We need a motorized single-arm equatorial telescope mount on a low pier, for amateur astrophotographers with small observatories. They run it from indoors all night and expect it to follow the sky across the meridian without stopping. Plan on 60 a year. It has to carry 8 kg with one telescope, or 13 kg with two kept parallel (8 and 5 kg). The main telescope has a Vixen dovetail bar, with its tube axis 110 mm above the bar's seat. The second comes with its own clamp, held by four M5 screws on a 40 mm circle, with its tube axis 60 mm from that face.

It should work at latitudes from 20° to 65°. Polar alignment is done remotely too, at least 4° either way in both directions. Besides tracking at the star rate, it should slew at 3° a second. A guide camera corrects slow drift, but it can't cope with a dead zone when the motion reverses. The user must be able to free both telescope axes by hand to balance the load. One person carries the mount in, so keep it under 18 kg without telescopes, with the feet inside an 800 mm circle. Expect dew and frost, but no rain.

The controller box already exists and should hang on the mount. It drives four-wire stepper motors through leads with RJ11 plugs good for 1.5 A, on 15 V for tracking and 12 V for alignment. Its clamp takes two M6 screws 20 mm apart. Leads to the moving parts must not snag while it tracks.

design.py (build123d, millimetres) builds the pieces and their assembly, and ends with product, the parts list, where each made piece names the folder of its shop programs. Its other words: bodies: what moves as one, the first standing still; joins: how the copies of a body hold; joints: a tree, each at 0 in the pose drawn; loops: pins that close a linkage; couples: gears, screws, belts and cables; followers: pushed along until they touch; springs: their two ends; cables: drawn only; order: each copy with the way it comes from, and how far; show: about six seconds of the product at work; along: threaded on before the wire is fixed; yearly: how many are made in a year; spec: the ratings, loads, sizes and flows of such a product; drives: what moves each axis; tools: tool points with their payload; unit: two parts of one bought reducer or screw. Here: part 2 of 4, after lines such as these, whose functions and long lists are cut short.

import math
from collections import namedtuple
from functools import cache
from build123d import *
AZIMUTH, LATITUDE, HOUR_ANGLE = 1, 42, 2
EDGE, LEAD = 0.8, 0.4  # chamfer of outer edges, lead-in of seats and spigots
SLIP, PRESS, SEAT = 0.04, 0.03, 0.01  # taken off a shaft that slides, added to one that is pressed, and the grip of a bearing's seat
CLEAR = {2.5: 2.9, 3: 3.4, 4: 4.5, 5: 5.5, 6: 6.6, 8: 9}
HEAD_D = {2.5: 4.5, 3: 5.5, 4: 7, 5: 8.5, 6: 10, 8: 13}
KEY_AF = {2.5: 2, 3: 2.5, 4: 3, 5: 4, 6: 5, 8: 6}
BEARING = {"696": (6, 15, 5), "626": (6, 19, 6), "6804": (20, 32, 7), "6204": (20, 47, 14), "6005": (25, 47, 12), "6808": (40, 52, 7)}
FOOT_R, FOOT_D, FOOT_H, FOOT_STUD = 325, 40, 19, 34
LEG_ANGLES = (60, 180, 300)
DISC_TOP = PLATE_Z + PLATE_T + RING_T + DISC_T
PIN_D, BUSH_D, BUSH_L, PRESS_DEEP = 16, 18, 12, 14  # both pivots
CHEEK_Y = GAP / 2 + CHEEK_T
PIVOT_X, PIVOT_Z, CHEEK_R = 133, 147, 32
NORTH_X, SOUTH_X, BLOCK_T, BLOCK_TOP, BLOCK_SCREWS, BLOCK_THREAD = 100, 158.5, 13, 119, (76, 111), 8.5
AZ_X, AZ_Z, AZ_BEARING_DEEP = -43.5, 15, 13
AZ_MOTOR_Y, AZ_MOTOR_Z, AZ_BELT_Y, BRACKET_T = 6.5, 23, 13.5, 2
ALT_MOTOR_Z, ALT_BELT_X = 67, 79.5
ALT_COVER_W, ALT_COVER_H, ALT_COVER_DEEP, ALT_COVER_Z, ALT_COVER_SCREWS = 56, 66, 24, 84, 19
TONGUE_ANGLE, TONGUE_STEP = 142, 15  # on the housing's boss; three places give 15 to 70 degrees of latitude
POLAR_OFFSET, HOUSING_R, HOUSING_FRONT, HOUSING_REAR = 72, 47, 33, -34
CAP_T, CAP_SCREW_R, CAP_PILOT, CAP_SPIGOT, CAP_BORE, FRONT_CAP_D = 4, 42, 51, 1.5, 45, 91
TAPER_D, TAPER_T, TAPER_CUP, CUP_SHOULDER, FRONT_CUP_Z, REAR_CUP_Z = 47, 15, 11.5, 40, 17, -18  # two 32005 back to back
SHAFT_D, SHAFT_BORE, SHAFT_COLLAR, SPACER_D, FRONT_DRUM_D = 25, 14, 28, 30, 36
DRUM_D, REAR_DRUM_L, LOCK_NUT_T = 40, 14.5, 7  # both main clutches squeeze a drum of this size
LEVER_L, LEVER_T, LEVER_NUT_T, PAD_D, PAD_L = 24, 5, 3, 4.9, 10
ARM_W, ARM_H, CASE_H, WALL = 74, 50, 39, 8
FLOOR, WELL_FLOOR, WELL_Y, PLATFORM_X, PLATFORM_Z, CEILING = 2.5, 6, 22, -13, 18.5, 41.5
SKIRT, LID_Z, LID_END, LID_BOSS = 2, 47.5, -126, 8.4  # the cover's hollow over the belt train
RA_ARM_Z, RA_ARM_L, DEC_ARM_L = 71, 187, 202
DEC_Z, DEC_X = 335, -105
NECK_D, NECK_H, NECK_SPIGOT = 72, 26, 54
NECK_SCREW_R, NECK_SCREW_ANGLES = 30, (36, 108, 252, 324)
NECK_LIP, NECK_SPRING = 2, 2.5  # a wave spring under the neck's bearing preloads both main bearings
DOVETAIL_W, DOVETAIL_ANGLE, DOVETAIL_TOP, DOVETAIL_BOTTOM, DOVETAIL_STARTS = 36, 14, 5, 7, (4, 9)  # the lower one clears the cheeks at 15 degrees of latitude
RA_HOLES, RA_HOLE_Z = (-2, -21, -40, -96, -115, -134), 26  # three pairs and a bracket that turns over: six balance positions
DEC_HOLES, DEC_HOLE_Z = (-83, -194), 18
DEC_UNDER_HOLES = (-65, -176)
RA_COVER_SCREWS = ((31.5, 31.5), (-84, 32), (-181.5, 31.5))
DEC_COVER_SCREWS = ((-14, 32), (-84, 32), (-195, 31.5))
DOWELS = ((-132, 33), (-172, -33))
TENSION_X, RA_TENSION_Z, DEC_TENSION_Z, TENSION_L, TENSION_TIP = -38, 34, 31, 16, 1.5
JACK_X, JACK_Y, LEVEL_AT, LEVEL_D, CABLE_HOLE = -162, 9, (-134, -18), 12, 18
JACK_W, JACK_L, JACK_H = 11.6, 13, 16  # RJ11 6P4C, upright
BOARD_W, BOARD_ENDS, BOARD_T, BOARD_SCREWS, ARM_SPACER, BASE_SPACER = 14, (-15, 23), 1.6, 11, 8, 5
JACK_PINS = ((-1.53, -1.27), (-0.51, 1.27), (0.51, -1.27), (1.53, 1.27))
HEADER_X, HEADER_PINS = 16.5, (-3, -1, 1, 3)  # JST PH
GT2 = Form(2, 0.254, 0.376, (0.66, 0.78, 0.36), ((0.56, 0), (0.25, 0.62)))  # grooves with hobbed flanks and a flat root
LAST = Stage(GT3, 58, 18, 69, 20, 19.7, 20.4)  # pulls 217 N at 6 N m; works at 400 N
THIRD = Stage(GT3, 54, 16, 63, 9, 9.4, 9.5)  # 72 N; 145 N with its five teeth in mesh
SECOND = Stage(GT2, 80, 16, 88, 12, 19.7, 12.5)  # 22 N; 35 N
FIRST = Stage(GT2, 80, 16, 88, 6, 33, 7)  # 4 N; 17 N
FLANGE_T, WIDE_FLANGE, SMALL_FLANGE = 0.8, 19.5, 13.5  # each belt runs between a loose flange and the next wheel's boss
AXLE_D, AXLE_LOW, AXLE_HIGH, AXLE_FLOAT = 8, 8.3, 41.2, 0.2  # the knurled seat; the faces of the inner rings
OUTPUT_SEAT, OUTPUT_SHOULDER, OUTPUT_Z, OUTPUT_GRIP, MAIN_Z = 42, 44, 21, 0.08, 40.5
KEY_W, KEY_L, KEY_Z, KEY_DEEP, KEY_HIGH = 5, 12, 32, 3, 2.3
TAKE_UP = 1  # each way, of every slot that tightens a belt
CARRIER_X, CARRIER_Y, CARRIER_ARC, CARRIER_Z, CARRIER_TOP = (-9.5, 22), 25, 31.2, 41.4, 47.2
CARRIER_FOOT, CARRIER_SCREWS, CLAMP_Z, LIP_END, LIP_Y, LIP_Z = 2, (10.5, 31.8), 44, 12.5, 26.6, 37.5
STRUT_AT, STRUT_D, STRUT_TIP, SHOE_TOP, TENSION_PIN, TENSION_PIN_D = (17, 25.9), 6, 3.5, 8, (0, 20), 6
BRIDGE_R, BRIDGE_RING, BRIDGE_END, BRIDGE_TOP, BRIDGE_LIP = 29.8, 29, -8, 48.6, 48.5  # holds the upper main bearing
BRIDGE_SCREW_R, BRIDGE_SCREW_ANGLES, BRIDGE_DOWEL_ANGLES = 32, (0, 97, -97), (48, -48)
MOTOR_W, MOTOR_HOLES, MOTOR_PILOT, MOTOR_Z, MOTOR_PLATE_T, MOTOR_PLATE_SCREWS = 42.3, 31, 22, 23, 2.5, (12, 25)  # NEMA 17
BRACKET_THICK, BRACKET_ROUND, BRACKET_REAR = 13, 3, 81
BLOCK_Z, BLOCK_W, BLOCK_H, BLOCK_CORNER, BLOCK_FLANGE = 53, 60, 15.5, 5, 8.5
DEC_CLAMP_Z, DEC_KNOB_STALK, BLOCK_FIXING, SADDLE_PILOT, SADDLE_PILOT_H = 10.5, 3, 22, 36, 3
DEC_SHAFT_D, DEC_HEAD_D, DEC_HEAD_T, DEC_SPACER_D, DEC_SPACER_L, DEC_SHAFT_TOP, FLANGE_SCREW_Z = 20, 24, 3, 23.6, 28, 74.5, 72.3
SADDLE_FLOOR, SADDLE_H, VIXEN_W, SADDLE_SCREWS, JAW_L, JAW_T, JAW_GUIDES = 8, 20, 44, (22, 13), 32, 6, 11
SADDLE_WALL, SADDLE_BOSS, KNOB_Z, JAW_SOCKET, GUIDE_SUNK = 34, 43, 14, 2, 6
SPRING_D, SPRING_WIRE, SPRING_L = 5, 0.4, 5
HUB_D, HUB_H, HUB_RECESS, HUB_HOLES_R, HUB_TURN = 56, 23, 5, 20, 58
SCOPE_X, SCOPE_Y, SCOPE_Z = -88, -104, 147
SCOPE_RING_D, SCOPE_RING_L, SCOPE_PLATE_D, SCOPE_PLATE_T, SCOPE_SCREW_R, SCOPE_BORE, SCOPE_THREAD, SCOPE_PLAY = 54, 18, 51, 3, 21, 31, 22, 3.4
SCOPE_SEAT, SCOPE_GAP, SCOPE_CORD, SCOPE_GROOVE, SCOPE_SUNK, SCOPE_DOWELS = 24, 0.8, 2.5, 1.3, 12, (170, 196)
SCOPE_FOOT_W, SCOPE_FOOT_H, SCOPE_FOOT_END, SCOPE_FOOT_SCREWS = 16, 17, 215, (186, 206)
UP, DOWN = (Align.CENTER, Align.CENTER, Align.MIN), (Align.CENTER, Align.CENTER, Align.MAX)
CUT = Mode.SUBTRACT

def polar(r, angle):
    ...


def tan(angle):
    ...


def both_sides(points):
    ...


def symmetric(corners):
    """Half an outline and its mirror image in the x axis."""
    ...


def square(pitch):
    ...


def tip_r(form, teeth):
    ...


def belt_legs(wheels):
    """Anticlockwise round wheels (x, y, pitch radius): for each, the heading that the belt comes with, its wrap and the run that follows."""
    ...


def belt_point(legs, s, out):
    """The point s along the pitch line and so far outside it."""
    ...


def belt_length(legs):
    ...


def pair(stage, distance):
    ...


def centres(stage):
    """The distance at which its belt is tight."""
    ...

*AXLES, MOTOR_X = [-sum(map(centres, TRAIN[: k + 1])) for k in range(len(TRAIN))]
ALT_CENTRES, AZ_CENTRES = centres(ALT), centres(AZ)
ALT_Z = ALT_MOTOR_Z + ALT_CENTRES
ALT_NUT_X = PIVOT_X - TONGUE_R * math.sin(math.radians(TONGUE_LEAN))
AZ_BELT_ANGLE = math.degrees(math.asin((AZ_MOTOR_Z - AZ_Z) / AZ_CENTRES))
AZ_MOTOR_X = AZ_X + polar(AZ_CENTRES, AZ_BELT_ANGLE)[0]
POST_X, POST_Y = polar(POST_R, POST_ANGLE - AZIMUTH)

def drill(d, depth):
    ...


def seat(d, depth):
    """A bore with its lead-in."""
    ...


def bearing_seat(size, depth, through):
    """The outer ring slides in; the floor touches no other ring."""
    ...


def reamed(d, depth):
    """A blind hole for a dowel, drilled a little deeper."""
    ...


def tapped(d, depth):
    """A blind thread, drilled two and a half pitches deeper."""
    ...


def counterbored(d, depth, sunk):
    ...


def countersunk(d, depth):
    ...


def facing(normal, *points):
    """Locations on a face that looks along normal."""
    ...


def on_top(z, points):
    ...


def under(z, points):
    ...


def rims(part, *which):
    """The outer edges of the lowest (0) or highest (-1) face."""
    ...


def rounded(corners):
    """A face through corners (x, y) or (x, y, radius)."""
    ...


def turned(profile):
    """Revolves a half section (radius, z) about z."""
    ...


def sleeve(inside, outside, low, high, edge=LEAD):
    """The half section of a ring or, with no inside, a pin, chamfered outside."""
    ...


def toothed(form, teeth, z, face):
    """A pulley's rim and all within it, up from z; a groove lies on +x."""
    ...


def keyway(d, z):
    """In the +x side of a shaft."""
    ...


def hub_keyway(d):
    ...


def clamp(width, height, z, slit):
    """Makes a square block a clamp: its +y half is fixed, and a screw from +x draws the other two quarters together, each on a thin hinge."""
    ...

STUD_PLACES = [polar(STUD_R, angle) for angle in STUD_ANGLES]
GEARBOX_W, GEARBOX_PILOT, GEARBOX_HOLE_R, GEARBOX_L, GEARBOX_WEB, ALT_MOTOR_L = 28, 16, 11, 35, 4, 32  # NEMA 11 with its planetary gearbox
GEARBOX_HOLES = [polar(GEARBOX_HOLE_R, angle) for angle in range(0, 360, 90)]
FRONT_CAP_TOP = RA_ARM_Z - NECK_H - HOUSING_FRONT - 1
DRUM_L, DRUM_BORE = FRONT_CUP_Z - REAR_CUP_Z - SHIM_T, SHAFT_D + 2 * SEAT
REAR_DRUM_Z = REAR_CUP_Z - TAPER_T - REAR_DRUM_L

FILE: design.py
SPANNER_D, SPANNER_Z = 4, REAR_DRUM_L - 3
NECK_BEARING_Z = NECK_LIP + NECK_SPRING - NECK_H


def drum_bore(length):
    r = DRUM_BORE / 2
    return [(r + LEAD, length), (r, length - LEAD), (r, LEAD), (r + LEAD, 0)]


def make_clutch_drum():
    """Spaces the cones, between which the shaft's nut clamps it; the front lever's pad drags on it."""
    r, end = FRONT_DRUM_D / 2, SPACER_D / 2
    with BuildPart() as drum:
        turned([(end, 0), (end, 1.5), (r, 1.5), (r, DRUM_L - 1.5), (end, DRUM_L - 1.5), (end, DRUM_L), *drum_bore(DRUM_L)])
    return drum.part


def make_rear_drum():
    """Keyed and clamped on the RA shaft; a pin spanner holds it while the nut is tightened."""
    with BuildPart() as drum:
        turned([*sleeve(0, DRUM_D, 0, REAR_DRUM_L)[1:-1], *drum_bore(REAR_DRUM_L)])
        hub_keyway(SHAFT_D)
        with facing((-1, 0, 0), (-DRUM_D / 2, 0, SPANNER_Z)):
            drill(SPANNER_D, SPANNER_D)
    return drum.part


RA_SPACER_L = RA_ARM_Z + NECK_BEARING_Z - FRONT_CUP_Z - TAPER_T


def make_ra_spacer():
    """Its collar closes the front cap's bore."""
    bore, r, collar, top = SHAFT_D / 2 + 0.05, SPACER_D / 2, CAP_BORE / 2 - 0.3, FRONT_CAP_TOP
    with BuildPart() as spacer:
        turned([(bore, 0), (r, 0), (r, top - 6), (collar, top - 6), (collar, top), (r, top), (r, RA_SPACER_L), (bore, RA_SPACER_L)])
    return spacer.part


def make_clutch_lever():
    with BuildPart() as lever:
        with BuildSketch():
            with BuildLine():
                a = math.degrees(math.acos(3 / LEVER_L))
                hub, tip = polar(7.5, a), (LEVER_L + polar(4.5, a)[0], polar(4.5, a)[1])
                ThreePointArc(hub, (-7.5, 0), (hub[0], -hub[1]))
                Line((hub[0], -hub[1]), (tip[0], -tip[1]))
                ThreePointArc((tip[0], -tip[1]), (LEVER_L + 4.5, 0), tip)
                Line(tip, hub)
            make_face()
        extrude(amount=-LEVER_T)
        chamfer(rims(lever, 0, -1), EDGE)
        with on_top(0, [(0, 0)]):
            drill(6, LEVER_T)  # M6; the nut under it locks it on its screw
    return lever.part


def make_clutch_pad():
    with BuildPart() as pad:
        turned(sleeve(0, PAD_D, 0, PAD_L))
    return pad.part


# ================================================================ arms
NECK_SCREW_PLACES = [polar(NECK_SCREW_R, angle) for angle in NECK_SCREW_ANGLES]
MOTOR_PLATE_PLACES = both_sides([(x, MOTOR_PLATE_SCREWS[1]) for x in (MOTOR_PLATE_SCREWS[0], -MOTOR_PLATE_SCREWS[0])])
ROOM = ARM_W / 2 - WALL
BRIDGE_SCREW_PLACES, BRIDGE_DOWEL_PLACES = ([polar(BRIDGE_SCREW_R, angle) for angle in angles] for angles in (BRIDGE_SCREW_ANGLES, BRIDGE_DOWEL_ANGLES))
CARRIER_SCREW_PLACES, STRUT_PLACES = both_sides([CARRIER_SCREWS]), both_sides([STRUT_AT])
UNDER_SKIRT, SHAFT_HOLE = ARM_W / 2 - SKIRT - 0.3, SHAFT_COLLAR + 3


def arm_outline(length, round_head, inset=0, corner=3):
    half = ARM_W / 2 - inset
    end = 5 * bool(inset) - length
    with BuildSketch() as outline:
        if round_head:
            add(rounded([(end, -half, corner), (0, -half), (0, half), (end, half, corner)]))
            Circle(half)
        else:
            add(rounded([(end, -half, corner), (half, -half, corner), (half, half, corner), (end, half, corner)]))
    return outline.sketch


def case_inside(length, cover_screws, tension_z):
    """The room for the belt train, the same in both cases."""
    motor_edge = MOTOR_X + MOTOR_W / 2 + TAKE_UP + 0.5
    with BuildSketch() as above:
        add(rounded(symmetric([(motor_edge, ROOM, 6.4), (0, ROOM)])))
        Circle(ROOM)
    channel = rounded(symmetric([(MOTOR_X - 24, WELL_Y, 6.4), (motor_edge, WELL_Y), (motor_edge, ROOM, 6.4), (PLATFORM_X, ROOM, 6.4)]))
    well = rounded(symmetric([(5 - length, WELL_Y, 8.5), (MOTOR_X, WELL_Y)]))
    for shape, floor in ((arm_outline(length, True, WALL, 8.5), MOTOR_Z), (above.sketch, PLATFORM_Z), (well, WELL_FLOOR), (channel, FLOOR)):
        extrude(Pos(0, 0, floor) * shape, amount=CASE_H, dir=(0, 0, 1), mode=CUT)
    with on_top(PLATFORM_Z, [(0, 0)]):
        drill(SHAFT_HOLE, PLATFORM_Z)
    with under(0, [(0, 0)]):
        seat(NECK_SPIGOT, 3)
    with on_top(MOTOR_Z, [(MOTOR_X + x, y) for x, y in MOTOR_PLATE_PLACES]):
        tapped(3, 7)
    with on_top(CASE_H, both_sides(cover_screws) + BRIDGE_SCREW_PLACES + [(axle + x, y) for axle in AXLES for x, y in CARRIER_SCREW_PLACES]):
        tapped(3, 7)
    with on_top(CASE_H, [*DOWELS, *BRIDGE_DOWEL_PLACES]):
        reamed(3 - 2 * SEAT, 6)
    with under(0, NECK_SCREW_PLACES):
        tapped(4, 9)
    with facing((0, 1, 0), (TENSION_X, ARM_W / 2, tension_z)):
        drill(6, WALL)  # M6


def make_ra_case():
    with BuildPart() as case:
        extrude(arm_outline(RA_ARM_L, False), amount=CASE_H, dir=(0, 0, 1))
        chamfer(rims(case, 0), EDGE)
        for root, way, tall, start in zip((ARM_W / 2, -RA_ARM_L), (1, -1), (DOVETAIL_TOP, DOVETAIL_BOTTOM), DOVETAIL_STARTS):  # accessory dovetails
            neck = DOVETAIL_W / 2 - tall * tan(DOVETAIL_ANGLE)
            outline = rounded([(root, -neck), (root + way * tall, -DOVETAIL_W / 2), (root + way * tall, DOVETAIL_W / 2), (root, neck)])
            extrude(Pos(0, 0, start) * outline, amount=CASE_H - start)
        case_inside(RA_ARM_L, RA_COVER_SCREWS, RA_TENSION_Z)
        for side in (1, -1):
            with facing((0, side, 0), *[(x, side * ARM_W / 2, RA_HOLE_Z) for x in RA_HOLES]):
                drill(6, WALL)  # M6
    return case.part


def make_dec_case():
    with BuildPart() as case:
        extrude(arm_outline(DEC_ARM_L, True), amount=CASE_H, dir=(0, 0, 1))
        chamfer(rims(case, 0), EDGE)
        case_inside(DEC_ARM_L, DEC_COVER_SCREWS, DEC_TENSION_Z)
        for side in (1, -1):
            with facing((0, side, 0), (DEC_HOLES[0], side * ARM_W / 2, DEC_HOLE_Z)):
                drill(6, WALL)  # M6
            with facing((0, side, 0), (DEC_HOLES[1], side * ARM_W / 2, DEC_HOLE_Z)):
                tapped(6, 10)
        with Locations((DEC_UNDER_HOLES[0], 0, 0)):
            Cylinder(4.2, WELL_FLOOR, align=UP)
        with under(0, [(x, 0) for x in DEC_UNDER_HOLES]):
            drill(5, WELL_FLOOR)  # M5, for the controller's dovetail
    return case.part


def cover_features(length, round_head, cover_screws, jack_y, hole):
    """A plain lid: it carries no bearing, and lifts off."""
    half = ARM_W / 2 - SKIRT
    extrude(Pos(0, 0, CASE_H) * arm_outline(length, round_head), amount=ARM_H - CASE_H, dir=(0, 0, 1))
    chamfer(faces().sort_by(Axis.Z)[-1].edges(), EDGE)
    with BuildSketch() as hollow:
        add(rounded(symmetric([(LID_END, half, 4.2), (0, half)])))
        Circle(half)
        with Locations(*both_sides([(x, y + LID_BOSS / 2) for x, y in cover_screws if LID_END < x < 0])):
            SlotCenterToCenter(LID_BOSS, LID_BOSS, rotation=90, mode=CUT)
        fillet([v for v in hollow.vertices() if abs(v.Y) > half - 0.01 and LID_END + 5 < v.X < -1], 2.2)
    extrude(Pos(0, 0, CASE_H) * hollow.sketch, amount=LID_Z - CASE_H, dir=(0, 0, 1), mode=CUT)
    extrude(Pos(0, 0, CASE_H) * rounded(symmetric([(5 - length, ROOM, 8.5), (LID_END + 1, ROOM)])), amount=CEILING - CASE_H, dir=(0, 0, 1), mode=CUT)
    with under(LID_Z, [(0, 0)]):
        drill(2 * BRIDGE_RING + 0.6, BRIDGE_TOP + 0.2 - LID_Z)
        drill(hole, ARM_H)
    with under(CEILING, [(MOTOR_X, 0)]):
        drill(10, 2.5)
    with under(CEILING, [(JACK_X, jack_y + y) for y in (BOARD_SCREWS, -BOARD_SCREWS)]):
        tapped(3, 5.5)
    with under(CASE_H, DOWELS):
        drill(3.1, 5)
    with BuildSketch(Plane.XY.offset(CASE_H)) as window, Locations((JACK_X, jack_y)):
        RectangleRounded(JACK_W + 0.4, JACK_L + 0.4, 2.2)
    extrude(window.sketch, amount=ARM_H, mode=CUT)
    with on_top(ARM_H, both_sides(cover_screws)):
        counterbored(3, ARM_H, 3.5)


def make_ra_cover():
    with BuildPart() as cover:
        cover_features(RA_ARM_L, False, RA_COVER_SCREWS, -JACK_Y, CABLE_HOLE)
        with on_top(ARM_H, [LEVEL_AT]):
            drill(LEVEL_D + 0.1, 5)
    return cover.part


def make_dec_cover():
    with BuildPart() as cover:
        cover_features(DEC_ARM_L, True, DEC_COVER_SCREWS, JACK_Y, DRUM_D + 1)
    return cover.part


def make_neck():
    """Its bearing's outer ring slides on the wave spring."""
    r, spigot, bore, lip, top = NECK_D / 2, (NECK_SPIGOT - SLIP) / 2, BEARING["6005"][1] / 2 + SEAT, 19, FLOOR - 0.3
    with BuildPart() as neck:
        turned([(lip, -NECK_H), (r - EDGE, -NECK_H), (r, EDGE - NECK_H), (r, 0), (spigot, 0), (spigot, top - LEAD), (spigot - LEAD, top), (bore + EDGE, top), (bore, top - EDGE),
                (bore, NECK_LIP - NECK_H), (lip, NECK_LIP - NECK_H)])
        with under(-NECK_H, NECK_SCREW_PLACES):
            counterbored(4, NECK_H, 8.5)
    return neck.part


MAIN_TOP = MAIN_Z + BEARING["6808"][2]


def output_seats():
    """The outside of what carries an output wheel and the upper main bearing, from the wheel's underside up."""
    shoulder, r, journal = OUTPUT_SHOULDER / 2, OUTPUT_SEAT / 2, (BEARING["6808"][0] + SEAT) / 2
    return [(shoulder, LAST.z), (shoulder, OUTPUT_Z), (r, OUTPUT_Z), (r, MAIN_Z - 0.3), (r - 0.3, MAIN_Z), (journal, MAIN_Z), (journal, MAIN_TOP - LEAD)]


RA_SHAFT_END, RA_SHAFT_NOSE = REAR_DRUM_Z - LOCK_NUT_T - RA_ARM_Z, ARM_H - 1  # the nose holds a grommet flush in the cover
RA_THREAD = (RA_SHAFT_END, RA_SHAFT_END + LOCK_NUT_T + 1)  # M25 x 1.5
REAR_KEY_Z = REAR_DRUM_Z + REAR_DRUM_L / 2 - RA_ARM_Z


def make_ra_shaft():
    """Hollow for the two motor leads. The front cone is pressed on; all behind it slides."""
    bore, free, fast, collar = SHAFT_BORE / 2, SHAFT_D / 2 - SEAT, (SHAFT_D + SEAT) / 2, SHAFT_COLLAR / 2
    step, shoulder, nose = FRONT_CUP_Z - RA_ARM_Z, NECK_BEARING_Z + BEARING["6005"][2], (CABLE_HOLE - 1) / 2
    with BuildPart() as shaft:
        turned([(bore, RA_SHAFT_END), (free - 1, RA_SHAFT_END), (free, RA_SHAFT_END + 1), (free, step), (fast, step + 0.5), (fast, shoulder), (collar, shoulder), (collar, LAST.z),
                *output_seats(), (BEARING["6808"][0] / 2 - LEAD, MAIN_TOP), (nose, MAIN_TOP), (nose, RA_SHAFT_NOSE), (bore, RA_SHAFT_NOSE)])
        keyway(OUTPUT_SEAT, KEY_Z)
        keyway(SHAFT_D, REAR_KEY_Z)
    return shaft.part


DEC_SPACERS = [NECK_BEARING_Z + BEARING["6204"][2] + k * (DEC_SPACER_L + BEARING["6804"][2]) for k in (0, 1)]
SLEEVE_BEARINGS = [z + DEC_SPACER_L for z in DEC_SPACERS]
SLEEVE_TOP, HUB_LOW, HUB_SCREW_Z = BLOCK_Z + BLOCK_H - 1, -NECK_H - 1 - HUB_H, -NECK_H - 13
DEC_FLAT = DEC_SHAFT_D / 2 - 0.5


def make_drive_sleeve():
    """Carries the DEC output wheel and turns on the DEC shaft; the saddle block squeezes its top. Its lower bearing is pressed in, the upper one floats."""
    outside, width = BEARING["6804"][1:]
    fast, free, waist, drum = (outside - SEAT) / 2, (outside + SEAT) / 2, outside / 2 - 1.5, (DRUM_D - SLIP) / 2
    low, high = SLEEVE_BEARINGS[0] + width, SLEEVE_BEARINGS[1] - 0.5
    with BuildPart() as body:
        turned([(fast + LEAD, LAST.z), *output_seats(), (drum, MAIN_TOP), (drum, SLEEVE_TOP - LEAD), (drum - LEAD, SLEEVE_TOP), (free + LEAD, SLEEVE_TOP), (free, SLEEVE_TOP - LEAD),
                (free, high), (waist, high), (waist, low), (fast, low), (fast, LAST.z + LEAD)])
        keyway(OUTPUT_SEAT, KEY_Z)
    return body.part


def make_dec_shaft():
    """Ties both telescopes together: its end screw draws hub, inner rings, spacers and saddle flange against its head."""
    fast, free, head, neck = (DEC_SHAFT_D + SEAT) / 2, DEC_SHAFT_D / 2 - SEAT, DEC_HEAD_D / 2, HUB_LOW + HUB_RECESS
    low = neck - DEC_HEAD_T
    with BuildPart() as shaft:
        turned([(0, low), (head - LEAD, low), (head, low + LEAD), (head, neck), (fast, neck), (fast, DEC_SPACERS[0] - 0.5), (free, DEC_SPACERS[0]), (free, DEC_SHAFT_TOP - LEAD), (free - LEAD, DEC_SHAFT_TOP), (0, DEC_SHAFT_TOP)])
        with under(low, [(0, 0)]):
            drill(12, 25)
        with on_top(DEC_SHAFT_TOP, [(0, 0)]):
            tapped(6, 12)
        with Locations((DEC_FLAT, 0, HUB_SCREW_Z)):
            Box(2, DEC_SHAFT_D, 8, align=(Align.MIN, Align.CENTER, Align.CENTER), mode=CUT)
        with Locations(Rot(0, 0, -90 - HUB_TURN) * Pos(DEC_FLAT, 0, FLANGE_SCREW_Z - 2.5)):
            Box(2, DEC_SHAFT_D, 8, align=(Align.MIN, Align.CENTER, Align.MIN), mode=CUT)
    return shaft.part


def make_output_wheel():
    with BuildPart() as wheel:
        toothed(LAST.form, LAST.wheel, LAST.z, LAST.face)
        with under(LAST.z, [(0, 0)]):
            drill(OUTPUT_SHOULDER + 0.4, OUTPUT_Z - LAST.z)
        with under(OUTPUT_Z, [(0, 0)]):
            seat(OUTPUT_SEAT - OUTPUT_GRIP, LAST.face)
        hub_keyway(OUTPUT_SEAT)
    return wheel.part


def pulley_features(stage, boss):
    """A solid wheel, pressed on its axle's knurl until its boss meets the pinion."""
    toothed(stage.form, stage.wheel, 0, stage.face)
    Cylinder(boss / 2, stage.face + FLANGE_T, align=UP)
    with on_top(stage.face + FLANGE_T, [(0, 0)]):
        seat(AXLE_D - PRESS, stage.face + FLANGE_T)


def make_third_pulley():
    with BuildPart() as pulley:
        pulley_features(THIRD, WIDE_FLANGE)
    return pulley.part


def make_second_pulley():
    with BuildPart() as pulley:
        pulley_features(SECOND, WIDE_FLANGE)
    return pulley.part


def make_first_pulley():
    with BuildPart() as pulley:
        pulley_features(FIRST, SMALL_FLANGE)
    return pulley.part


def axle_features(stage, seat_from, seat_to):
    """That stage's pinion is cut on it, beside the seat of the next wheel."""
    bore, _, width = BEARING["696"]
    turned(sleeve(0, bore + SEAT / 2, AXLE_LOW - width + 0.2, AXLE_HIGH + width - 0.2))
    turned(sleeve(0, AXLE_D, seat_from, seat_to, 0.3))
    toothed(stage.form, stage.pinion, stage.z, stage.face)


def make_third_axle():
    with BuildPart() as axle:
        axle_features(LAST, AXLE_LOW, LAST.z + 1)
    return axle.part


def make_second_axle():
    with BuildPart() as axle:
        axle_features(THIRD, THIRD.z + 1, AXLE_HIGH)
    return axle.part


def make_first_axle():
    with BuildPart() as axle:
        axle_features(SECOND, SECOND.z + 1, AXLE_HIGH)
    return axle.part


def flange_features(d, length):
    """Lies between a pinion and its bearing's inner ring."""
    bore, hub = (BEARING["696"][0] + 0.1) / 2, AXLE_D / 2
    turned([(bore, 0), (d / 2, 0), (d / 2, FLANGE_T), (hub, FLANGE_T), (hub, length), (bore, length)])


def make_wide_flange():
    with BuildPart() as flange:
        flange_features(WIDE_FLANGE, THIRD.z - AXLE_LOW)
    return flange.part


def make_small_flange():
    with BuildPart() as flange:
        flange_features(SMALL_FLANGE, SECOND.z - AXLE_LOW)
    return flange.part


def make_carrier():
    """Stands on both walls of the case, between which its lips guide it."""
    (rear, front), (screw_x, screw_y), under_z = CARRIER_X, CARRIER_SCREWS, CARRIER_Z - LIP_Z
    with BuildPart() as carrier:
        with BuildSketch(Plane.XY.offset(LIP_Z)):
            add(rounded(symmetric([(rear, CARRIER_Y, 3), (CARRIER_FOOT, CARRIER_Y, 2.2), (CARRIER_FOOT, UNDER_SKIRT, 2.5), (front, UNDER_SKIRT, 2.5)])))
            with Locations((-AXLES[0], 0)):
                Circle(CARRIER_ARC, mode=CUT)
        extrude(amount=CARRIER_TOP - LIP_Z)
        belt_way = rounded(symmetric([(rear, LIP_Y), (LIP_END, LIP_Y), (LIP_END, ROOM + 0.3, 2.2), (front, ROOM + 0.3)]))
        extrude(Pos(0, 0, LIP_Z) * belt_way, amount=under_z, mode=CUT)
        for side in (1, -1):
            with Locations((0, side * (ROOM - SLIP + WALL / 2), CASE_H)):
                Box(3 * front, WALL, under_z, align=DOWN, mode=CUT)
            with BuildSketch(Plane.XY.offset(CLAMP_Z)), Locations((screw_x, side * (screw_y + 3))):
                RectangleRounded(6.4 + 2 * TAKE_UP, 12.2, 3)
            extrude(amount=CARRIER_TOP - CLAMP_Z, mode=CUT)
        with BuildSketch(Plane.XY.offset(CASE_H)), Locations(*CARRIER_SCREW_PLACES):
            SlotCenterToCenter(2 * TAKE_UP, CLEAR[3])
        extrude(amount=CLAMP_Z - CASE_H, mode=CUT)
        with under(CARRIER_Z, [(0, 0)]):
            bearing_seat("696", AXLE_HIGH + BEARING["696"][2] + AXLE_FLOAT - CARRIER_Z, CARRIER_TOP - CARRIER_Z)
        with on_top(CARRIER_TOP, [*STRUT_PLACES, TENSION_PIN]):
            drill(STRUT_D - PRESS, CARRIER_TOP - CARRIER_Z)
    return carrier.part


def make_carrier_strut():
    """Pressed into the carrier; its tip takes the shoe along."""
    r, tip, low, shoulder = STRUT_D / 2, (STRUT_TIP - PRESS) / 2, FLOOR + 0.5, SHOE_TOP + 0.3
    with BuildPart() as strut:
        turned([(0, low), (tip - EDGE, low), (tip, low + EDGE), (tip, shoulder), (r - LEAD, shoulder), (r, shoulder + LEAD), (r, CARRIER_TOP - LEAD), (r - LEAD, CARRIER_TOP), (0, CARRIER_TOP)])
    return strut.part


def make_carrier_shoe():
    """Slides on the case's floor with the axle's lower bearing."""
    (x, _), side, hub = STRUT_AT, ROOM - 0.1, -CARRIER_X[0]
    with BuildPart() as shoe:
        outline = rounded(symmetric([(-hub, 7, 5), (x - 3, side, 3), (x + 3.5, side, 3), (x + 3.5, side - 7, 3), (hub - 0.3, 7, 6.5)]))
        extrude(Pos(0, 0, FLOOR) * outline, amount=SHOE_TOP - FLOOR)
        with on_top(SHOE_TOP, [(0, 0)]):
            bearing_seat("696", SHOE_TOP - AXLE_LOW + BEARING["696"][2], SHOE_TOP - FLOOR)
        with on_top(SHOE_TOP, STRUT_PLACES):
            drill(STRUT_TIP, SHOE_TOP - FLOOR)
    return shoe.part


def make_bearing_bridge():
    """Dowelled and screwed on the case's rim, over the output wheel."""
    low = MAIN_Z + 0.2
    with BuildPart() as bridge:
        with BuildSketch(Plane.XY.offset(CASE_H)) as foot:
            Circle(UNDER_SKIRT)
            with Locations((BRIDGE_END, 0)):
                Rectangle(ARM_W, ARM_W, align=(Align.MAX, Align.CENTER), mode=CUT)
            Circle(BRIDGE_R)
            fillet([v for v in foot.vertices() if abs(v.X - BRIDGE_END) < 0.01 and abs(v.Y) < BRIDGE_R], 2.2)
        extrude(amount=CLAMP_Z - CASE_H)
        with on_top(BRIDGE_TOP, [(0, 0)]):
            Cylinder(BRIDGE_RING, BRIDGE_TOP - low, align=DOWN)
        with on_top(low, [(0, 0)]):
            drill(2 * BRIDGE_RING, low - CASE_H)
        with Locations((BRIDGE_END, 0, low)):
            Box(ARM_W, ARM_W, low - CASE_H, align=(Align.MAX, Align.CENTER, Align.MAX), mode=CUT)
        with under(low, [(0, 0)]):
            seat(BEARING["6808"][1] + SEAT, MAIN_TOP - low)
            drill(BRIDGE_LIP, BRIDGE_TOP - low)
        with on_top(CLAMP_Z, BRIDGE_SCREW_PLACES):
            drill(CLEAR[3], CLAMP_Z - CASE_H)
        with on_top(CLAMP_Z, BRIDGE_DOWEL_PLACES):
            drill(3 + 3 * SEAT, CLAMP_Z - CASE_H)
    return bridge.part


def make_motor_plate():
    """Its slots tighten the first belt."""
    with BuildPart() as plate:
        with BuildSketch():
            RectangleRounded(42, 2 * ROOM - 0.6, 3)
            Circle(MOTOR_PILOT / 2 + 0.1, mode=CUT)
            with Locations(*MOTOR_PLATE_PLACES):
                SlotCenterToCenter(2 * TAKE_UP, CLEAR[3], mode=CUT)
        extrude(amount=MOTOR_PLATE_T)
        with on_top(MOTOR_PLATE_T, square(MOTOR_HOLES)):
            countersunk(3, MOTOR_PLATE_T)
    return plate.part


def make_socket_board():
    """Joins an RJ11 socket to a motor's plug."""
    with BuildPart() as board:
        with BuildSketch():
            with Locations((sum(BOARD_ENDS) / 2, 0)):
                Rectangle(BOARD_ENDS[1] - BOARD_ENDS[0], BOARD_W)
            for d, places in ((3.2, [(BOARD_SCREWS, 0), (-BOARD_SCREWS, 0)]), (0.9, JACK_PINS), (0.75, [(HEADER_X, y) for y in HEADER_PINS])):
                with Locations(*places):
                    Circle(d / 2, mode=CUT)
        extrude(amount=BOARD_T)
    return board.part


# ================================================================ side brackets, saddle, hub, polar scope holder
BRACKET_HOLES = [(RA_ARM_Z + RA_HOLE_Z, RA_HOLES[k]) for k in (0, 3)] + [(DEC_Z + x, DEC_X + DEC_HOLE_Z) for x in DEC_HOLES]


@cache
def make_far_bracket():
    """Lies on its inner face; x runs along the polar axis."""
    with BuildPart() as bracket:
        with BuildSketch():
            add(rounded([(BRACKET_REAR, -127, 19), (271, -104.5, 18), (271, -67.5, 18), (137, -67.5, 14), (109.5, 26, 15), (BRACKET_REAR, 26, 15)]))
        extrude(amount=BRACKET_THICK)
        fillet(rims(bracket, -1), BRACKET_ROUND)
        with on_top(BRACKET_THICK, BRACKET_HOLES):
            countersunk(6, BRACKET_THICK)
        with under(0, [(z, SCOPE_X) for z in SCOPE_FOOT_SCREWS]):
            drill(4, BRACKET_THICK)  # M4, for the polar scope on either side
        with on_top(BRACKET_THICK, [(z, SCOPE_X) for z in SCOPE_DOWELS]):
            reamed(3 + 3 * SEAT, 4.5)
    return bracket.part


def make_near_bracket():
    with BuildPart() as bracket:
        add(mirror(make_far_bracket(), Plane.XY, mode=Mode.PRIVATE))
    return bracket.part


SADDLE_SCREW_PLACES = both_sides([SADDLE_SCREWS, (-SADDLE_SCREWS[0], SADDLE_SCREWS[1])])


def block_outline():
    half, corner = BLOCK_W / 2, BLOCK_W / 2 - BLOCK_CORNER
    return [(half, -corner), (half, corner), (corner, half), (-corner, half), (-half, corner), (-half, -corner), (-corner, -half), (corner, -half)]


BLOCK_SCREW_PLACES = [(x, BLOCK_FIXING) for x in (BLOCK_FIXING, -BLOCK_FIXING)]
SADDLE_Z = BLOCK_Z + BLOCK_H + BLOCK_FLANGE
FLANGE_HUB_Z, FLANGE_TOP, FLANGE_SCREW_L = SLEEVE_BEARINGS[1] + BEARING["6804"][2], SADDLE_Z + SADDLE_PILOT_H, 8


def make_saddle_block(slit=True):
    """The DEC clutch: 1.5 N m on its knob hold about 17 N m. The knob sits on the one square corner."""
    with BuildPart() as block:
        extrude(rounded([(BLOCK_W / 2, -BLOCK_W / 2), *block_outline()[1:-1]]), amount=BLOCK_H)
        chamfer(rims(block, 0), EDGE)
        clamp(BLOCK_W, BLOCK_H, DEC_CLAMP_Z, slit)
        with on_top(BLOCK_H, BLOCK_SCREW_PLACES):
            tapped(5, 10.5)
    return block.part


def make_saddle_flange():
    """Fast on the DEC shaft, between the saddle block and the saddle."""
    low = SADDLE_Z - BLOCK_FLANGE
    with BuildPart() as flange:
        extrude(Pos(0, 0, low) * rounded(block_outline()), amount=BLOCK_FLANGE)
        turned(sleeve(0, SADDLE_PILOT - SLIP, low, FLANGE_TOP))
        with on_top(low, [(0, 0)]):
            Cylinder(DEC_SPACER_D / 2, low - FLANGE_HUB_Z, align=DOWN)
        with under(FLANGE_HUB_Z, [(0, 0)]):
            seat(DEC_SHAFT_D + SEAT, DEC_SHAFT_TOP + 0.5 - FLANGE_HUB_Z)
        with on_top(FLANGE_TOP, [(0, 0)]):
            countersunk(6, BLOCK_FLANGE)
        with on_top(SADDLE_Z, SADDLE_SCREW_PLACES):
            drill(5, BLOCK_FLANGE)  # M5
        with on_top(SADDLE_Z, [(y, x) for x, y in BLOCK_SCREW_PLACES]):
            counterbored(5, BLOCK_FLANGE, 5.5)
        with facing((0, -1, 0), (0, -BLOCK_W / 2, FLANGE_SCREW_Z)):
            drill(CLEAR[4], BLOCK_W / 2 - DEC_SHAFT_D / 2 - FLANGE_SCREW_L)
            drill(4, BLOCK_W / 2)  # M4
    return flange.part


def make_saddle():
    """Takes a Vixen bar, 44 wide with 14 degree flanks, and opens to 50. The knob is at +y."""
    half, lip = BLOCK_W / 2, SADDLE_H - SADDLE_FLOOR
    with BuildPart() as saddle:
        outline = block_outline()
        extrude(rounded([*outline[:3], (20, half, 3.2), (20, SADDLE_BOSS, 4), (-20, SADDLE_BOSS, 4), (-20, half, 3.2), *outline[3:]]), amount=SADDLE_H)
        with BuildSketch(Plane.YZ):
            Polygon((-VIXEN_W / 2, SADDLE_FLOOR), (SADDLE_WALL, SADDLE_FLOOR), (SADDLE_WALL, SADDLE_H), (lip * tan(DOVETAIL_ANGLE) - VIXEN_W / 2, SADDLE_H), align=None)  # 14 degrees
        extrude(amount=half, both=True, mode=CUT)
        with under(0, [(0, 0)]):
            drill(SADDLE_PILOT, SADDLE_PILOT_H + 0.5)
        with on_top(SADDLE_FLOOR, SADDLE_SCREW_PLACES):
            countersunk(5, SADDLE_FLOOR)
        with facing((0, 1, 0), (0, SADDLE_BOSS, KNOB_Z)):
            drill(6, SADDLE_BOSS - SADDLE_WALL)  # M6
        with facing((0, 1, 0), (JAW_GUIDES, SADDLE_BOSS, KNOB_Z), (-JAW_GUIDES, SADDLE_BOSS, KNOB_Z)):
            counterbored(3, SADDLE_BOSS - SADDLE_WALL, GUIDE_SUNK)
    return saddle.part


JAW_BACK = VIXEN_W / 2 + JAW_T


def make_jaw():
    """The knob's stud stands in its socket and holds it down."""
    tall, middle = SADDLE_H - SADDLE_FLOOR - 0.1, KNOB_Z - SADDLE_FLOOR - 0.1
    with BuildPart() as jaw:
        with BuildSketch(Plane.YZ):
            Polygon((0, 0), (0, tall), (-JAW_T - tall * tan(DOVETAIL_ANGLE), tall), (-JAW_T, 0), align=None)
        extrude(amount=JAW_L / 2, both=True)
        with facing((0, 1, 0), (0, 0, middle)):
            drill(6.3, JAW_SOCKET)
        with facing((0, 1, 0), *[(x, 0, middle) for x in (JAW_GUIDES, -JAW_GUIDES)]):
            drill(3, 2 * JAW_T)  # M3
    return jaw.part


def make_jaw_spring():
    with BuildPart() as spring:
        Cylinder(SPRING_D / 2, SPRING_L, align=UP)
        Cylinder(SPRING_D / 2 - SPRING_WIRE, SPRING_L, align=UP, mode=CUT)
    return spring.part


def make_dec_spacer():
    with BuildPart() as spacer:
        turned(sleeve(DEC_SHAFT_D + 0.1, DEC_SPACER_D, 0, DEC_SPACER_L, 0.3))
    return spacer.part


def make_hub():
    """Carries the second telescope's clamp, square to the saddle; it hangs on the DEC shaft's head."""
    r, top, bore, nose, recess, seat_z = HUB_D / 2, HUB_LOW + HUB_H, (DEC_SHAFT_D + PRESS) / 2, 14, DEC_HEAD_D / 2 + 0.2, HUB_LOW + HUB_RECESS
    with BuildPart() as hub:
        turned([(recess, HUB_LOW), (r - EDGE, HUB_LOW), (r, HUB_LOW + EDGE), (r, top - EDGE), (r - EDGE, top), (nose, top), (nose, NECK_BEARING_Z), (bore, NECK_BEARING_Z),
                (bore, seat_z + LEAD), (bore + LEAD, seat_z), (recess, seat_z)])
        with under(HUB_LOW, [polar(HUB_HOLES_R, angle) for angle in range(0, 360, 90)]):
            tapped(5, 8)
        with facing((*polar(1, HUB_TURN), 0), (*polar(r, HUB_TURN), HUB_SCREW_Z)):
            drill(5, r)  # M5
    return hub.part


SCOPE_FOOT_TOP = -SCOPE_Y - SCOPE_SEAT - ARM_W / 2 - BRACKET_THICK
SCOPE_SCREW_PLACES = [polar(SCOPE_SCREW_R, angle) for angle in (60, 180, 300)]


def make_scope_foot():
    """Stands on the bracket; x runs along the polar axis."""
    start = SCOPE_Z + 1.5
    with BuildPart() as foot:
        side = rounded([(start, 0), (SCOPE_FOOT_END, 0), (SCOPE_FOOT_END, SCOPE_FOOT_H, 4), (start + 22, SCOPE_FOOT_H, 5), (start + 16, SCOPE_FOOT_TOP), (start, SCOPE_FOOT_TOP)])
        extrude(Plane.XZ * side, amount=SCOPE_FOOT_W / 2, both=True)
        with on_top(SCOPE_FOOT_H, [(x, 0) for x in SCOPE_FOOT_SCREWS]):
            counterbored(4, SCOPE_FOOT_H, 4.5)
        with under(0, [(SCOPE_Z + SCOPE_RING_L / 2, 0)]):
            counterbored(5, SCOPE_FOOT_TOP, SCOPE_SUNK)
        with under(0, [(x, 0) for x in SCOPE_DOWELS]):
            reamed(3 - 2 * SEAT, 4)
    return foot.part


def make_scope_ring():
    """The foot stands in its slot, at +x, which keeps it in line; an O-ring lies in its top."""
    r, bore = SCOPE_RING_D / 2, SCOPE_BORE / 2
    with BuildPart() as ring:
        turned(sleeve(SCOPE_BORE, SCOPE_RING_D, 0, SCOPE_RING_L, EDGE))
        with on_top(SCOPE_RING_L, [(0, 0)]):
            drill(2 * (bore + SCOPE_CORD + 0.1), SCOPE_GROOVE)
        with Locations((SCOPE_SEAT, 0, 0)):
            Box(r, SCOPE_FOOT_W + SLIP, SCOPE_RING_L, align=(Align.MIN, Align.CENTER, Align.MIN), mode=CUT)
        with facing((1, 0, 0), (SCOPE_SEAT, 0, SCOPE_RING_L / 2)):
            drill(5, SCOPE_SEAT)  # M5
        with on_top(SCOPE_RING_L, SCOPE_SCREW_PLACES):
            tapped(3, 9)
    return ring.part


def make_scope_plate():
    """The polar scope screws into it, M22 x 1; three thumb screws tilt both on the O-ring, by 0.8 degrees each way."""
    with BuildPart() as plate:
        turned([(SCOPE_THREAD / 2, 0), (SCOPE_PLATE_D / 2, 0), *sleeve(SCOPE_THREAD, SCOPE_PLATE_D, 0, SCOPE_PLATE_T, EDGE)[3:]])
        with on_top(SCOPE_PLATE_T, SCOPE_SCREW_PLACES):
            drill(SCOPE_PLAY, SCOPE_PLATE_T)
    return plate.part


# ================================================================ bought parts
def socket(across, z, depth):
    with BuildSketch(Plane.XY.offset(z)) as hexagon:
        RegularPolygon(across / 2, 6, major_radius=False)
    extrude(hexagon.sketch, amount=-depth, mode=CUT)

def shank(d, length):
    return [(0, -length), (0.4 * d, -length), (d / 2, 0.1 * d - length)]


@cache
def cap_screw(d, length):
    with BuildPart() as screw:
        turned([*shank(d, length), (d / 2, 0), (HEAD_D[d] / 2, 0), (HEAD_D[d] / 2, 0.9 * d), (HEAD_D[d] / 2 - 0.1 * d, d), (0, d)])
        socket(KEY_AF[d], d, 0.55 * d)
    return screw.part


@cache
def flat_screw(d, length):
    with BuildPart() as screw:
        turned([*shank(d, length), (d / 2, -0.62 * d), (1.12 * d, 0), (0, 0)])
        socket({3: 2, 5: 3, 6: 4}[d], 0, 0.4 * d)
    return screw.part


@cache
def button_screw(d, length):
    r, high = {3: 2.85, 6: 5.25}[d], 0.55 * d
    with BuildPart() as screw:
        with BuildSketch(Plane.XZ):
            with BuildLine():
                Polyline((0.4 * d, high), (0, high), *shank(d, length), (d / 2, 0), (r, 0), (r, 0.15 * high))
                RadiusArc((r, 0.15 * high), (0.4 * d, high), -1.3 * r)
            make_face()
        revolve(axis=Axis.Z)
        socket({3: 2, 6: 4}[d], high, 0.35 * d)
    return screw.part


@cache
def set_screw(d, length):
    with BuildPart() as screw:
        turned([*shank(d, length), (d / 2, 0), (0, 0)])
        socket(d / 2, 0, min(0.6 * d, 0.4 * length))
    return screw.part


def make_tension_screw():
    """Its cone point wedges the last belt's carrier along the arm."""
    with BuildPart() as screw:
        turned([(0, -TENSION_L), (TENSION_TIP / 2, -TENSION_L), (3, 3 - TENSION_TIP / 2 - TENSION_L), (3, 0), (0, 0)])
        socket(3, 0, 3.5)
    return screw.part


def make_o_ring():
    with BuildPart() as ring:
        Torus((SCOPE_BORE + SCOPE_CORD) / 2, SCOPE_CORD / 2)
    return ring.part


@cache
def threaded_rod(d, length):
    with BuildPart() as rod:
        turned(sleeve(0, d, -length, 0, 0.6))
    return rod.part


@cache
def hex_nut(d, across, high, insert=0):
    with BuildPart() as nut:
        with BuildSketch():
            RegularPolygon(across / 2, 6, major_radius=False)
        extrude(amount=high)
        revolve(Face(Wire.make_polygon([(r, 0, z) for r, z in sleeve(0, across * 1.16, 0, high, across * 0.08)])), Axis.Z, mode=Mode.INTERSECT)
        if insert:
            with Locations((0, 0, high)):
                Cone(0.47 * across, 0.4 * across, insert, align=UP)
        Cylinder(d / 2, 2 * high, align=UP, mode=CUT)
    return nut.part


@cache
def washer(inside, outside, thick):
    with BuildPart() as ring:
        Cylinder(outside / 2, thick, align=UP)
        Cylinder(inside / 2, thick, align=UP, mode=CUT)
    return ring.part


@cache
def pin(d, length):
    with BuildPart() as dowel:
        turned(sleeve(0, d, 0, length, 0.1 * d))
    return dowel.part


def raceway(size, out):
    """The half section of an inner ring's outside, or a line so far out from it."""
    bore, outside, width = BEARING[size]
    r, deep = bore / 2 + 0.16 * (outside - bore) + out, 0.04 * (outside - bore)
    return [(r, 0), (r, 0.3 * width), (r - deep, 0.4 * width), (r - deep, 0.6 * width), (r, 0.7 * width), (r, width)]


@cache
def inner_ring(size):
    bore, _, width = BEARING[size]
    with BuildPart() as ring:
        turned([(bore / 2, width), (bore / 2, 0), *raceway(size, 0)])
    return ring.part


@cache
def outer_ring(size):
    """With its balls, which lie in the inner ring's raceway, and its shields."""
    bore, outside, width = BEARING[size]
    with BuildPart() as ring:
        turned([*sleeve(bore, outside, 0, width, 0.3)[1:-1], *raceway(size, 0.05)[::-1]])
    return ring.part


def make_taper_cup():
    with BuildPart() as cup:
        turned([(18.75, 0), (TAPER_D / 2 - 0.6, 0), (TAPER_D / 2, 0.6), (TAPER_D / 2, TAPER_CUP), (22.05, TAPER_CUP)])
    return cup.part


def make_taper_cone():
    """With its rollers and cage."""
    with BuildPart() as cone:
        turned([(SHAFT_D / 2, 0), (15, 0), (15, 1.5), (19.1, 1.5), (21.8, 11), (20.8, 14), (18.2, 14), (18.2, TAPER_T), (SHAFT_D / 2, TAPER_T)])
    return cone.part


def make_lock_nut():
    with BuildPart() as nut:
        turned([(SHAFT_D / 2, 0), (16, 0), (19, 1.5), (19, LOCK_NUT_T), (SHAFT_D / 2, LOCK_NUT_T)])
        with PolarLocations(19, 4):
            Box(4, 5, 14, mode=CUT)
    return nut.part


def make_key():
    with BuildPart() as key:
        with BuildSketch():
            SlotOverall(KEY_L, KEY_W)
        extrude(amount=KEY_W)
    return key.part


def make_bush():
    with BuildPart() as bush:
        turned([(PIN_D / 2, 1), (PIN_D / 2, 1 - BUSH_L), (BUSH_D / 2 - 0.4, 1 - BUSH_L), (BUSH_D / 2, 1.8 - BUSH_L), (BUSH_D / 2, 0), (12, 0), (12, 1)])
    return bush.part


def make_grommet():
    with BuildPart() as bush:
        turned([(6, 0.5), (6, -5), (SHAFT_BORE / 2 - 0.3, -5), (SHAFT_BORE / 2 + 0.15, -4), (SHAFT_BORE / 2 + 0.15, 0), (8.5, 0), (8.5, 1), (6.5, 1)])
    return bush.part


def make_foot_stud():
    with BuildPart() as stud:
        turned([(0, 7), (3, 7), (3, FOOT_H - 4), (4, FOOT_H - 4), (4, FOOT_H + FOOT_STUD - 1), (3, FOOT_H + FOOT_STUD), (0, FOOT_H + FOOT_STUD)])
        with Locations((0, 0, 7.5)):
            Sphere(4.5)
        with BuildSketch(Plane.XY.offset(FOOT_H - 4)):
            RegularPolygon(5, 6, major_radius=False)
        extrude(amount=4)
    return stud.part


def make_foot_pad():
    with BuildPart() as pad:
        with BuildSketch(Plane.XZ):
            with BuildLine():
                Polyline((7, 13), (3.2, 13), (3.2, 7.5), (0, 7.5), (0, 0), (FOOT_D / 2, 0), (FOOT_D / 2, 3))
                RadiusArc((FOOT_D / 2, 3), (7, 13), -15)
            make_face()
        revolve(axis=Axis.Z)
        with Locations((0, 0, 7.5)):
            Sphere(4.52, mode=CUT)
    return pad.part


@cache
def star_knob(d, stem, grip):
    with BuildPart() as knob:
        with BuildSketch(Plane.XY.offset(stem)) as star:
            Circle(d / 2)
            with PolarLocations(0.62 * d, 7):
                Circle(0.18 * d, mode=CUT)
            fillet(star.vertices(), 0.08 * d)
        extrude(amount=grip)
        chamfer(rims(knob, -1), 1)
        Cylinder(6.5, stem, align=UP)
        Cylinder(3.5, 7, align=UP, mode=CUT)
    return knob.part


@cache
def knob_stud(d, length):
    with BuildPart() as stud:
        turned([*shank(d, length), (d / 2, 0), (3.5, 0), (3.5, 7), (0, 7)])
    return stud.part


def make_thumb_screw():
    with BuildPart() as screw:
        turned([*shank(3, 10), (1.5, 0), (3, 0), (3, 4), (4, 4), (4, 8.6), (3.6, 9), (0, 9)])
    return screw.part


def motor_block(side, corner, top, length):
    with BuildSketch(Plane.XY.offset(top)) as block:
        Rectangle(side, side)
        chamfer(block.vertices(), corner)
    extrude(block.sketch, amount=-length)


@cache
def stepper_case(length):
    """NEMA 17; the leads leave at -x."""
    with BuildPart() as case:
        motor_block(MOTOR_W, 4.5, 0, 5)
        motor_block(MOTOR_W - 0.6, 5.5, -5, length - 11)
        motor_block(MOTOR_W, 4.5, 6 - length, 6)
        Cylinder(MOTOR_PILOT / 2, 2, align=UP)
        with on_top(2, [(0, 0)]):
            drill(5.1, length)
        with on_top(0, square(MOTOR_HOLES)):
            drill(3, 4.5)
    return case.part


@cache
def motor_shaft(low, high, d=5):
    """Its flat is at +x."""
    with BuildPart() as shaft:
        turned(sleeve(0, d, low, high, 0.3))
        with Locations((d / 2 - 0.5, 0, high)):
            Box(2, d, 16, align=(Align.MIN, Align.CENTER, Align.MAX), mode=CUT)
    return shaft.part


def make_gear_motor_case():
    with BuildPart() as case:
        Cylinder(GEARBOX_W / 2, GEARBOX_L, align=DOWN)
        motor_block(GEARBOX_W, 2.5, -GEARBOX_L, ALT_MOTOR_L)
        Cylinder(GEARBOX_PILOT / 2 - SLIP / 2, 2, align=UP)
        with on_top(2, [(0, 0)]):
            drill(6.1, GEARBOX_L + 2)
            drill(5.1, GEARBOX_L + ALT_MOTOR_L + 2)
        with on_top(0, GEARBOX_HOLES):
            drill(3, 5)
    return case.part


@cache
def timing_pulley(form, teeth, bore):
    """Origin in the middle of its teeth; the hub is at +z, its set screws at +x and +y."""
    r, (face, flange, hub) = tip_r(form, teeth), (7, 1, 6) if form == GT2 else (10.3, 1.2, 7)
    rim, boss = r + 1.7, min(r + 1.7, 8)
    with BuildPart() as pulley:
        toothed(form, teeth, -face / 2, face)
        for side in (1, -1):
            with Locations((0, 0, side * (face + flange) / 2)):
                Cylinder(rim, flange)
        with Locations((0, 0, face / 2 + flange)):
            Cylinder(boss, hub, align=UP)
        Cylinder(bore / 2, 50, mode=CUT)
        for x, y in ((1, 0), (0, 1)):
            with facing((x, y, 0), (x * boss, y * boss, face / 2 + flange + hub / 2)):
                drill(3, boss)
    return pulley.part


def timing_belt(stage):
    """As it lies round its wheel and pinion, with a tooth at the wheel's far point."""
    form, legs = stage.form, belt_legs(pair(stage, centres(stage)))
    length, start = belt_length(legs), legs[0][0][2] * ((math.pi / 2 - legs[0][1]) % math.tau)
    tooth = [(-along, deep) for along, deep in form.tooth] + list(form.tooth[::-1])
    inside = [belt_point(legs, (start + k * length / stage.belt + along) % length, -form.over - deep) for k in range(stage.belt) for along, deep in tooth]
    with BuildPart() as belt:
        with BuildLine() as back:
            s = 0
            for (_, _, r), _, wrap, run in legs:
                arc = r * wrap
                ThreePointArc(*[belt_point(legs, s + arc * f, form.back) for f in (0, 0.5, 1)])
                Line(belt_point(legs, s + arc, form.back), belt_point(legs, s + arc + run, form.back))
                s += arc + run
        extrude(Pos(0, 0, -stage.width / 2) * Face(back.wire(), [Wire.make_polygon([(x, y, 0) for x, y in inside])]), amount=stage.width, dir=(0, 0, 1))
    return belt.part


def make_jack():
    """Stands on the board; the plug's latch is at +y."""
    with BuildPart() as jack:
        with BuildSketch():
            RectangleRounded(JACK_L, JACK_W, 2)
        extrude(amount=JACK_H)
        with Locations((0, -1.2, JACK_H)):
            Box(9.8, 6.8, 11, align=DOWN, mode=CUT)
            with Locations((0, 4.6, 0)):
                Box(4, 2.6, 11, align=DOWN, mode=CUT)
            with Locations((0, 3.8, -4)):
                Box(6.2, 1, 7, align=DOWN, mode=CUT)
        with Locations(*JACK_PINS):
            Cylinder(0.4, 3, align=DOWN)
    return jack.part


def make_plug():
    """RJ11, its nose on z = 0."""
    with BuildPart() as plug:
        with Locations((0, -1.2, 0)):
            Box(9.7, 6.7, 15, align=UP)
        with BuildSketch(Plane.YZ):
            Polygon((2.1, 1), (3, 1), (4.6, 14), (3.8, 14), (2.4, 3), (2.1, 3), align=None)
        extrude(amount=1.6, both=True)
        with BuildSketch(Plane.YZ):  # the latch's shoulders
            Polygon((2.1, 2), (2.8, 5), (2.8, 6.95), (2.1, 6.95), align=None)
        extrude(amount=3, both=True)
    return plug.part


def make_header():
    """JST PH, side entry, with the motor's plug in it; the wires leave at +x."""
    with BuildPart() as header:
        with Locations((-1.35, 0, 0)):
            Box(9.6, 9.9, 4.8, align=(Align.MIN, Align.CENTER, Align.MIN))
        with Locations(*[(0, y) for y in HEADER_PINS]):
            Cylinder(0.3, 3, align=DOWN)
    return header.part


def make_level():
    with BuildPart() as level:
        Cylinder(LEVEL_D / 2, 6.5, align=UP)
        fillet(rims(level, -1), 1.2)
    return level.part


def make_polar_scope():
    """Origin on its shoulder; it looks along +z."""
    with BuildPart() as scope:
        turned([(0, -55), (6, -55), (6, -57), (11, -57), (12, -56), (12, -46), (10.5, -46), (10.5, -43), (14, -43), (15, -42), (15, -24), (14, -24), (14, -22), (15, -22), (15, 0), (11, 0), (11, 5),
                (10.5, 5), (10.5, 71), (10, 72), (9, 72), (9, 66), (0, 66)])
    return scope.part


# ================================================================ where everything stands
def frame(origin, z, x=None):
    return Plane(origin=origin, z_dir=z, x_dir=x).location


def at(base, z, points, flipped=False):
    """Places at height z of base, pointing up or down."""
    return [base * Pos(x, y, z) * Rot(180 * flipped, 0, 0) for x, y in points]


def sideways(base, side, y, points):
    """Places (x, z) on a face at that side of base, pointing out of it."""
    return [base * frame((x, side * y, z), (0, side, 0)) for x, z in points]


def radial(base, r, z):
    """A place on base's +x side, pointing outward; its x is base's y."""
    return base * frame((r, 0, z), (1, 0, 0), (0, 1, 0))


OVER = Rot(180, 0, 0)
PIER = Rot(0, 0, -AZIMUTH)
LEGS = [PIER * Rot(0, 0, angle) for angle in LEG_ANGLES]
FEET = [leg * Pos(FOOT_R, 0, 0) for leg in LEGS]
BASE = Pos(0, 0, DISC_TOP)
STUDS = at(PIER, DISC_TOP, STUD_PLACES)
AZ_DRIVE = BASE * frame((AZ_X, AZ_BELT_Y, AZ_Z), (0, 1, 0), (-polar(1, AZ_BELT_ANGLE)[0], 0, -polar(1, AZ_BELT_ANGLE)[1]))
AZ_PINION = AZ_DRIVE * Pos(-AZ_CENTRES, 0, 0)
AZ_MOTOR = BASE * frame((AZ_MOTOR_X, AZ_MOTOR_Y, AZ_MOTOR_Z), (0, 1, 0), (-1, 0, 0))
AZ_BEARINGS = [place for side in (-1, 1) for place in sideways(BASE, side, CHEEK_Y - AZ_BEARING_DEEP, [(AZ_X, AZ_Z)])]
AZ_NUT = BASE * Pos(AZ_X, POST_Y, AZ_Z)
NORTH_FACE, SOUTH_FACE = NORTH_X + BLOCK_T / 2, SOUTH_X - BLOCK_T / 2
ALT_DRIVE = BASE * frame((ALT_BELT_X, 0, ALT_Z), (-1, 0, 0), (0, 0, 1))
PINION_TURN = Rot(0, 0, 45)  # its set screws point past the gearbox's screws
ALT_PINION = ALT_DRIVE * Pos(-ALT_CENTRES, 0, 0) * Rot(0, 0, 180) * PINION_TURN
ALT_MOTOR = BASE * frame((NORTH_FACE - BLOCK_T + GEARBOX_WEB, 0, ALT_MOTOR_Z), (-1, 0, 0), (0, 0, -1))
ALT_KNOB = ALT_MOTOR * Pos(0, 0, -GEARBOX_L - ALT_MOTOR_L - 2) * OVER
ALT_BEARING, ALT_THRUST = BASE * frame((NORTH_FACE, 0, ALT_Z), (-1, 0, 0)), BASE * frame((SOUTH_FACE, 0, ALT_Z), (1, 0, 0))
ALT_COVER = BASE * frame((NORTH_FACE - BLOCK_T, 0, ALT_COVER_Z), (-1, 0, 0), (0, 0, 1))
ALT_NUT = BASE * Pos(ALT_NUT_X, 0, ALT_Z)
PIVOT = BASE * Pos(PIVOT_X, 0, PIVOT_Z) * Rot(0, LATITUDE - 90, 0)
HEAD = PIVOT * Pos(POLAR_OFFSET, 0, 0)
TONGUE = PIVOT * Rot(0, TONGUE_ANGLE, 0) * Rot(90, 0, 0)
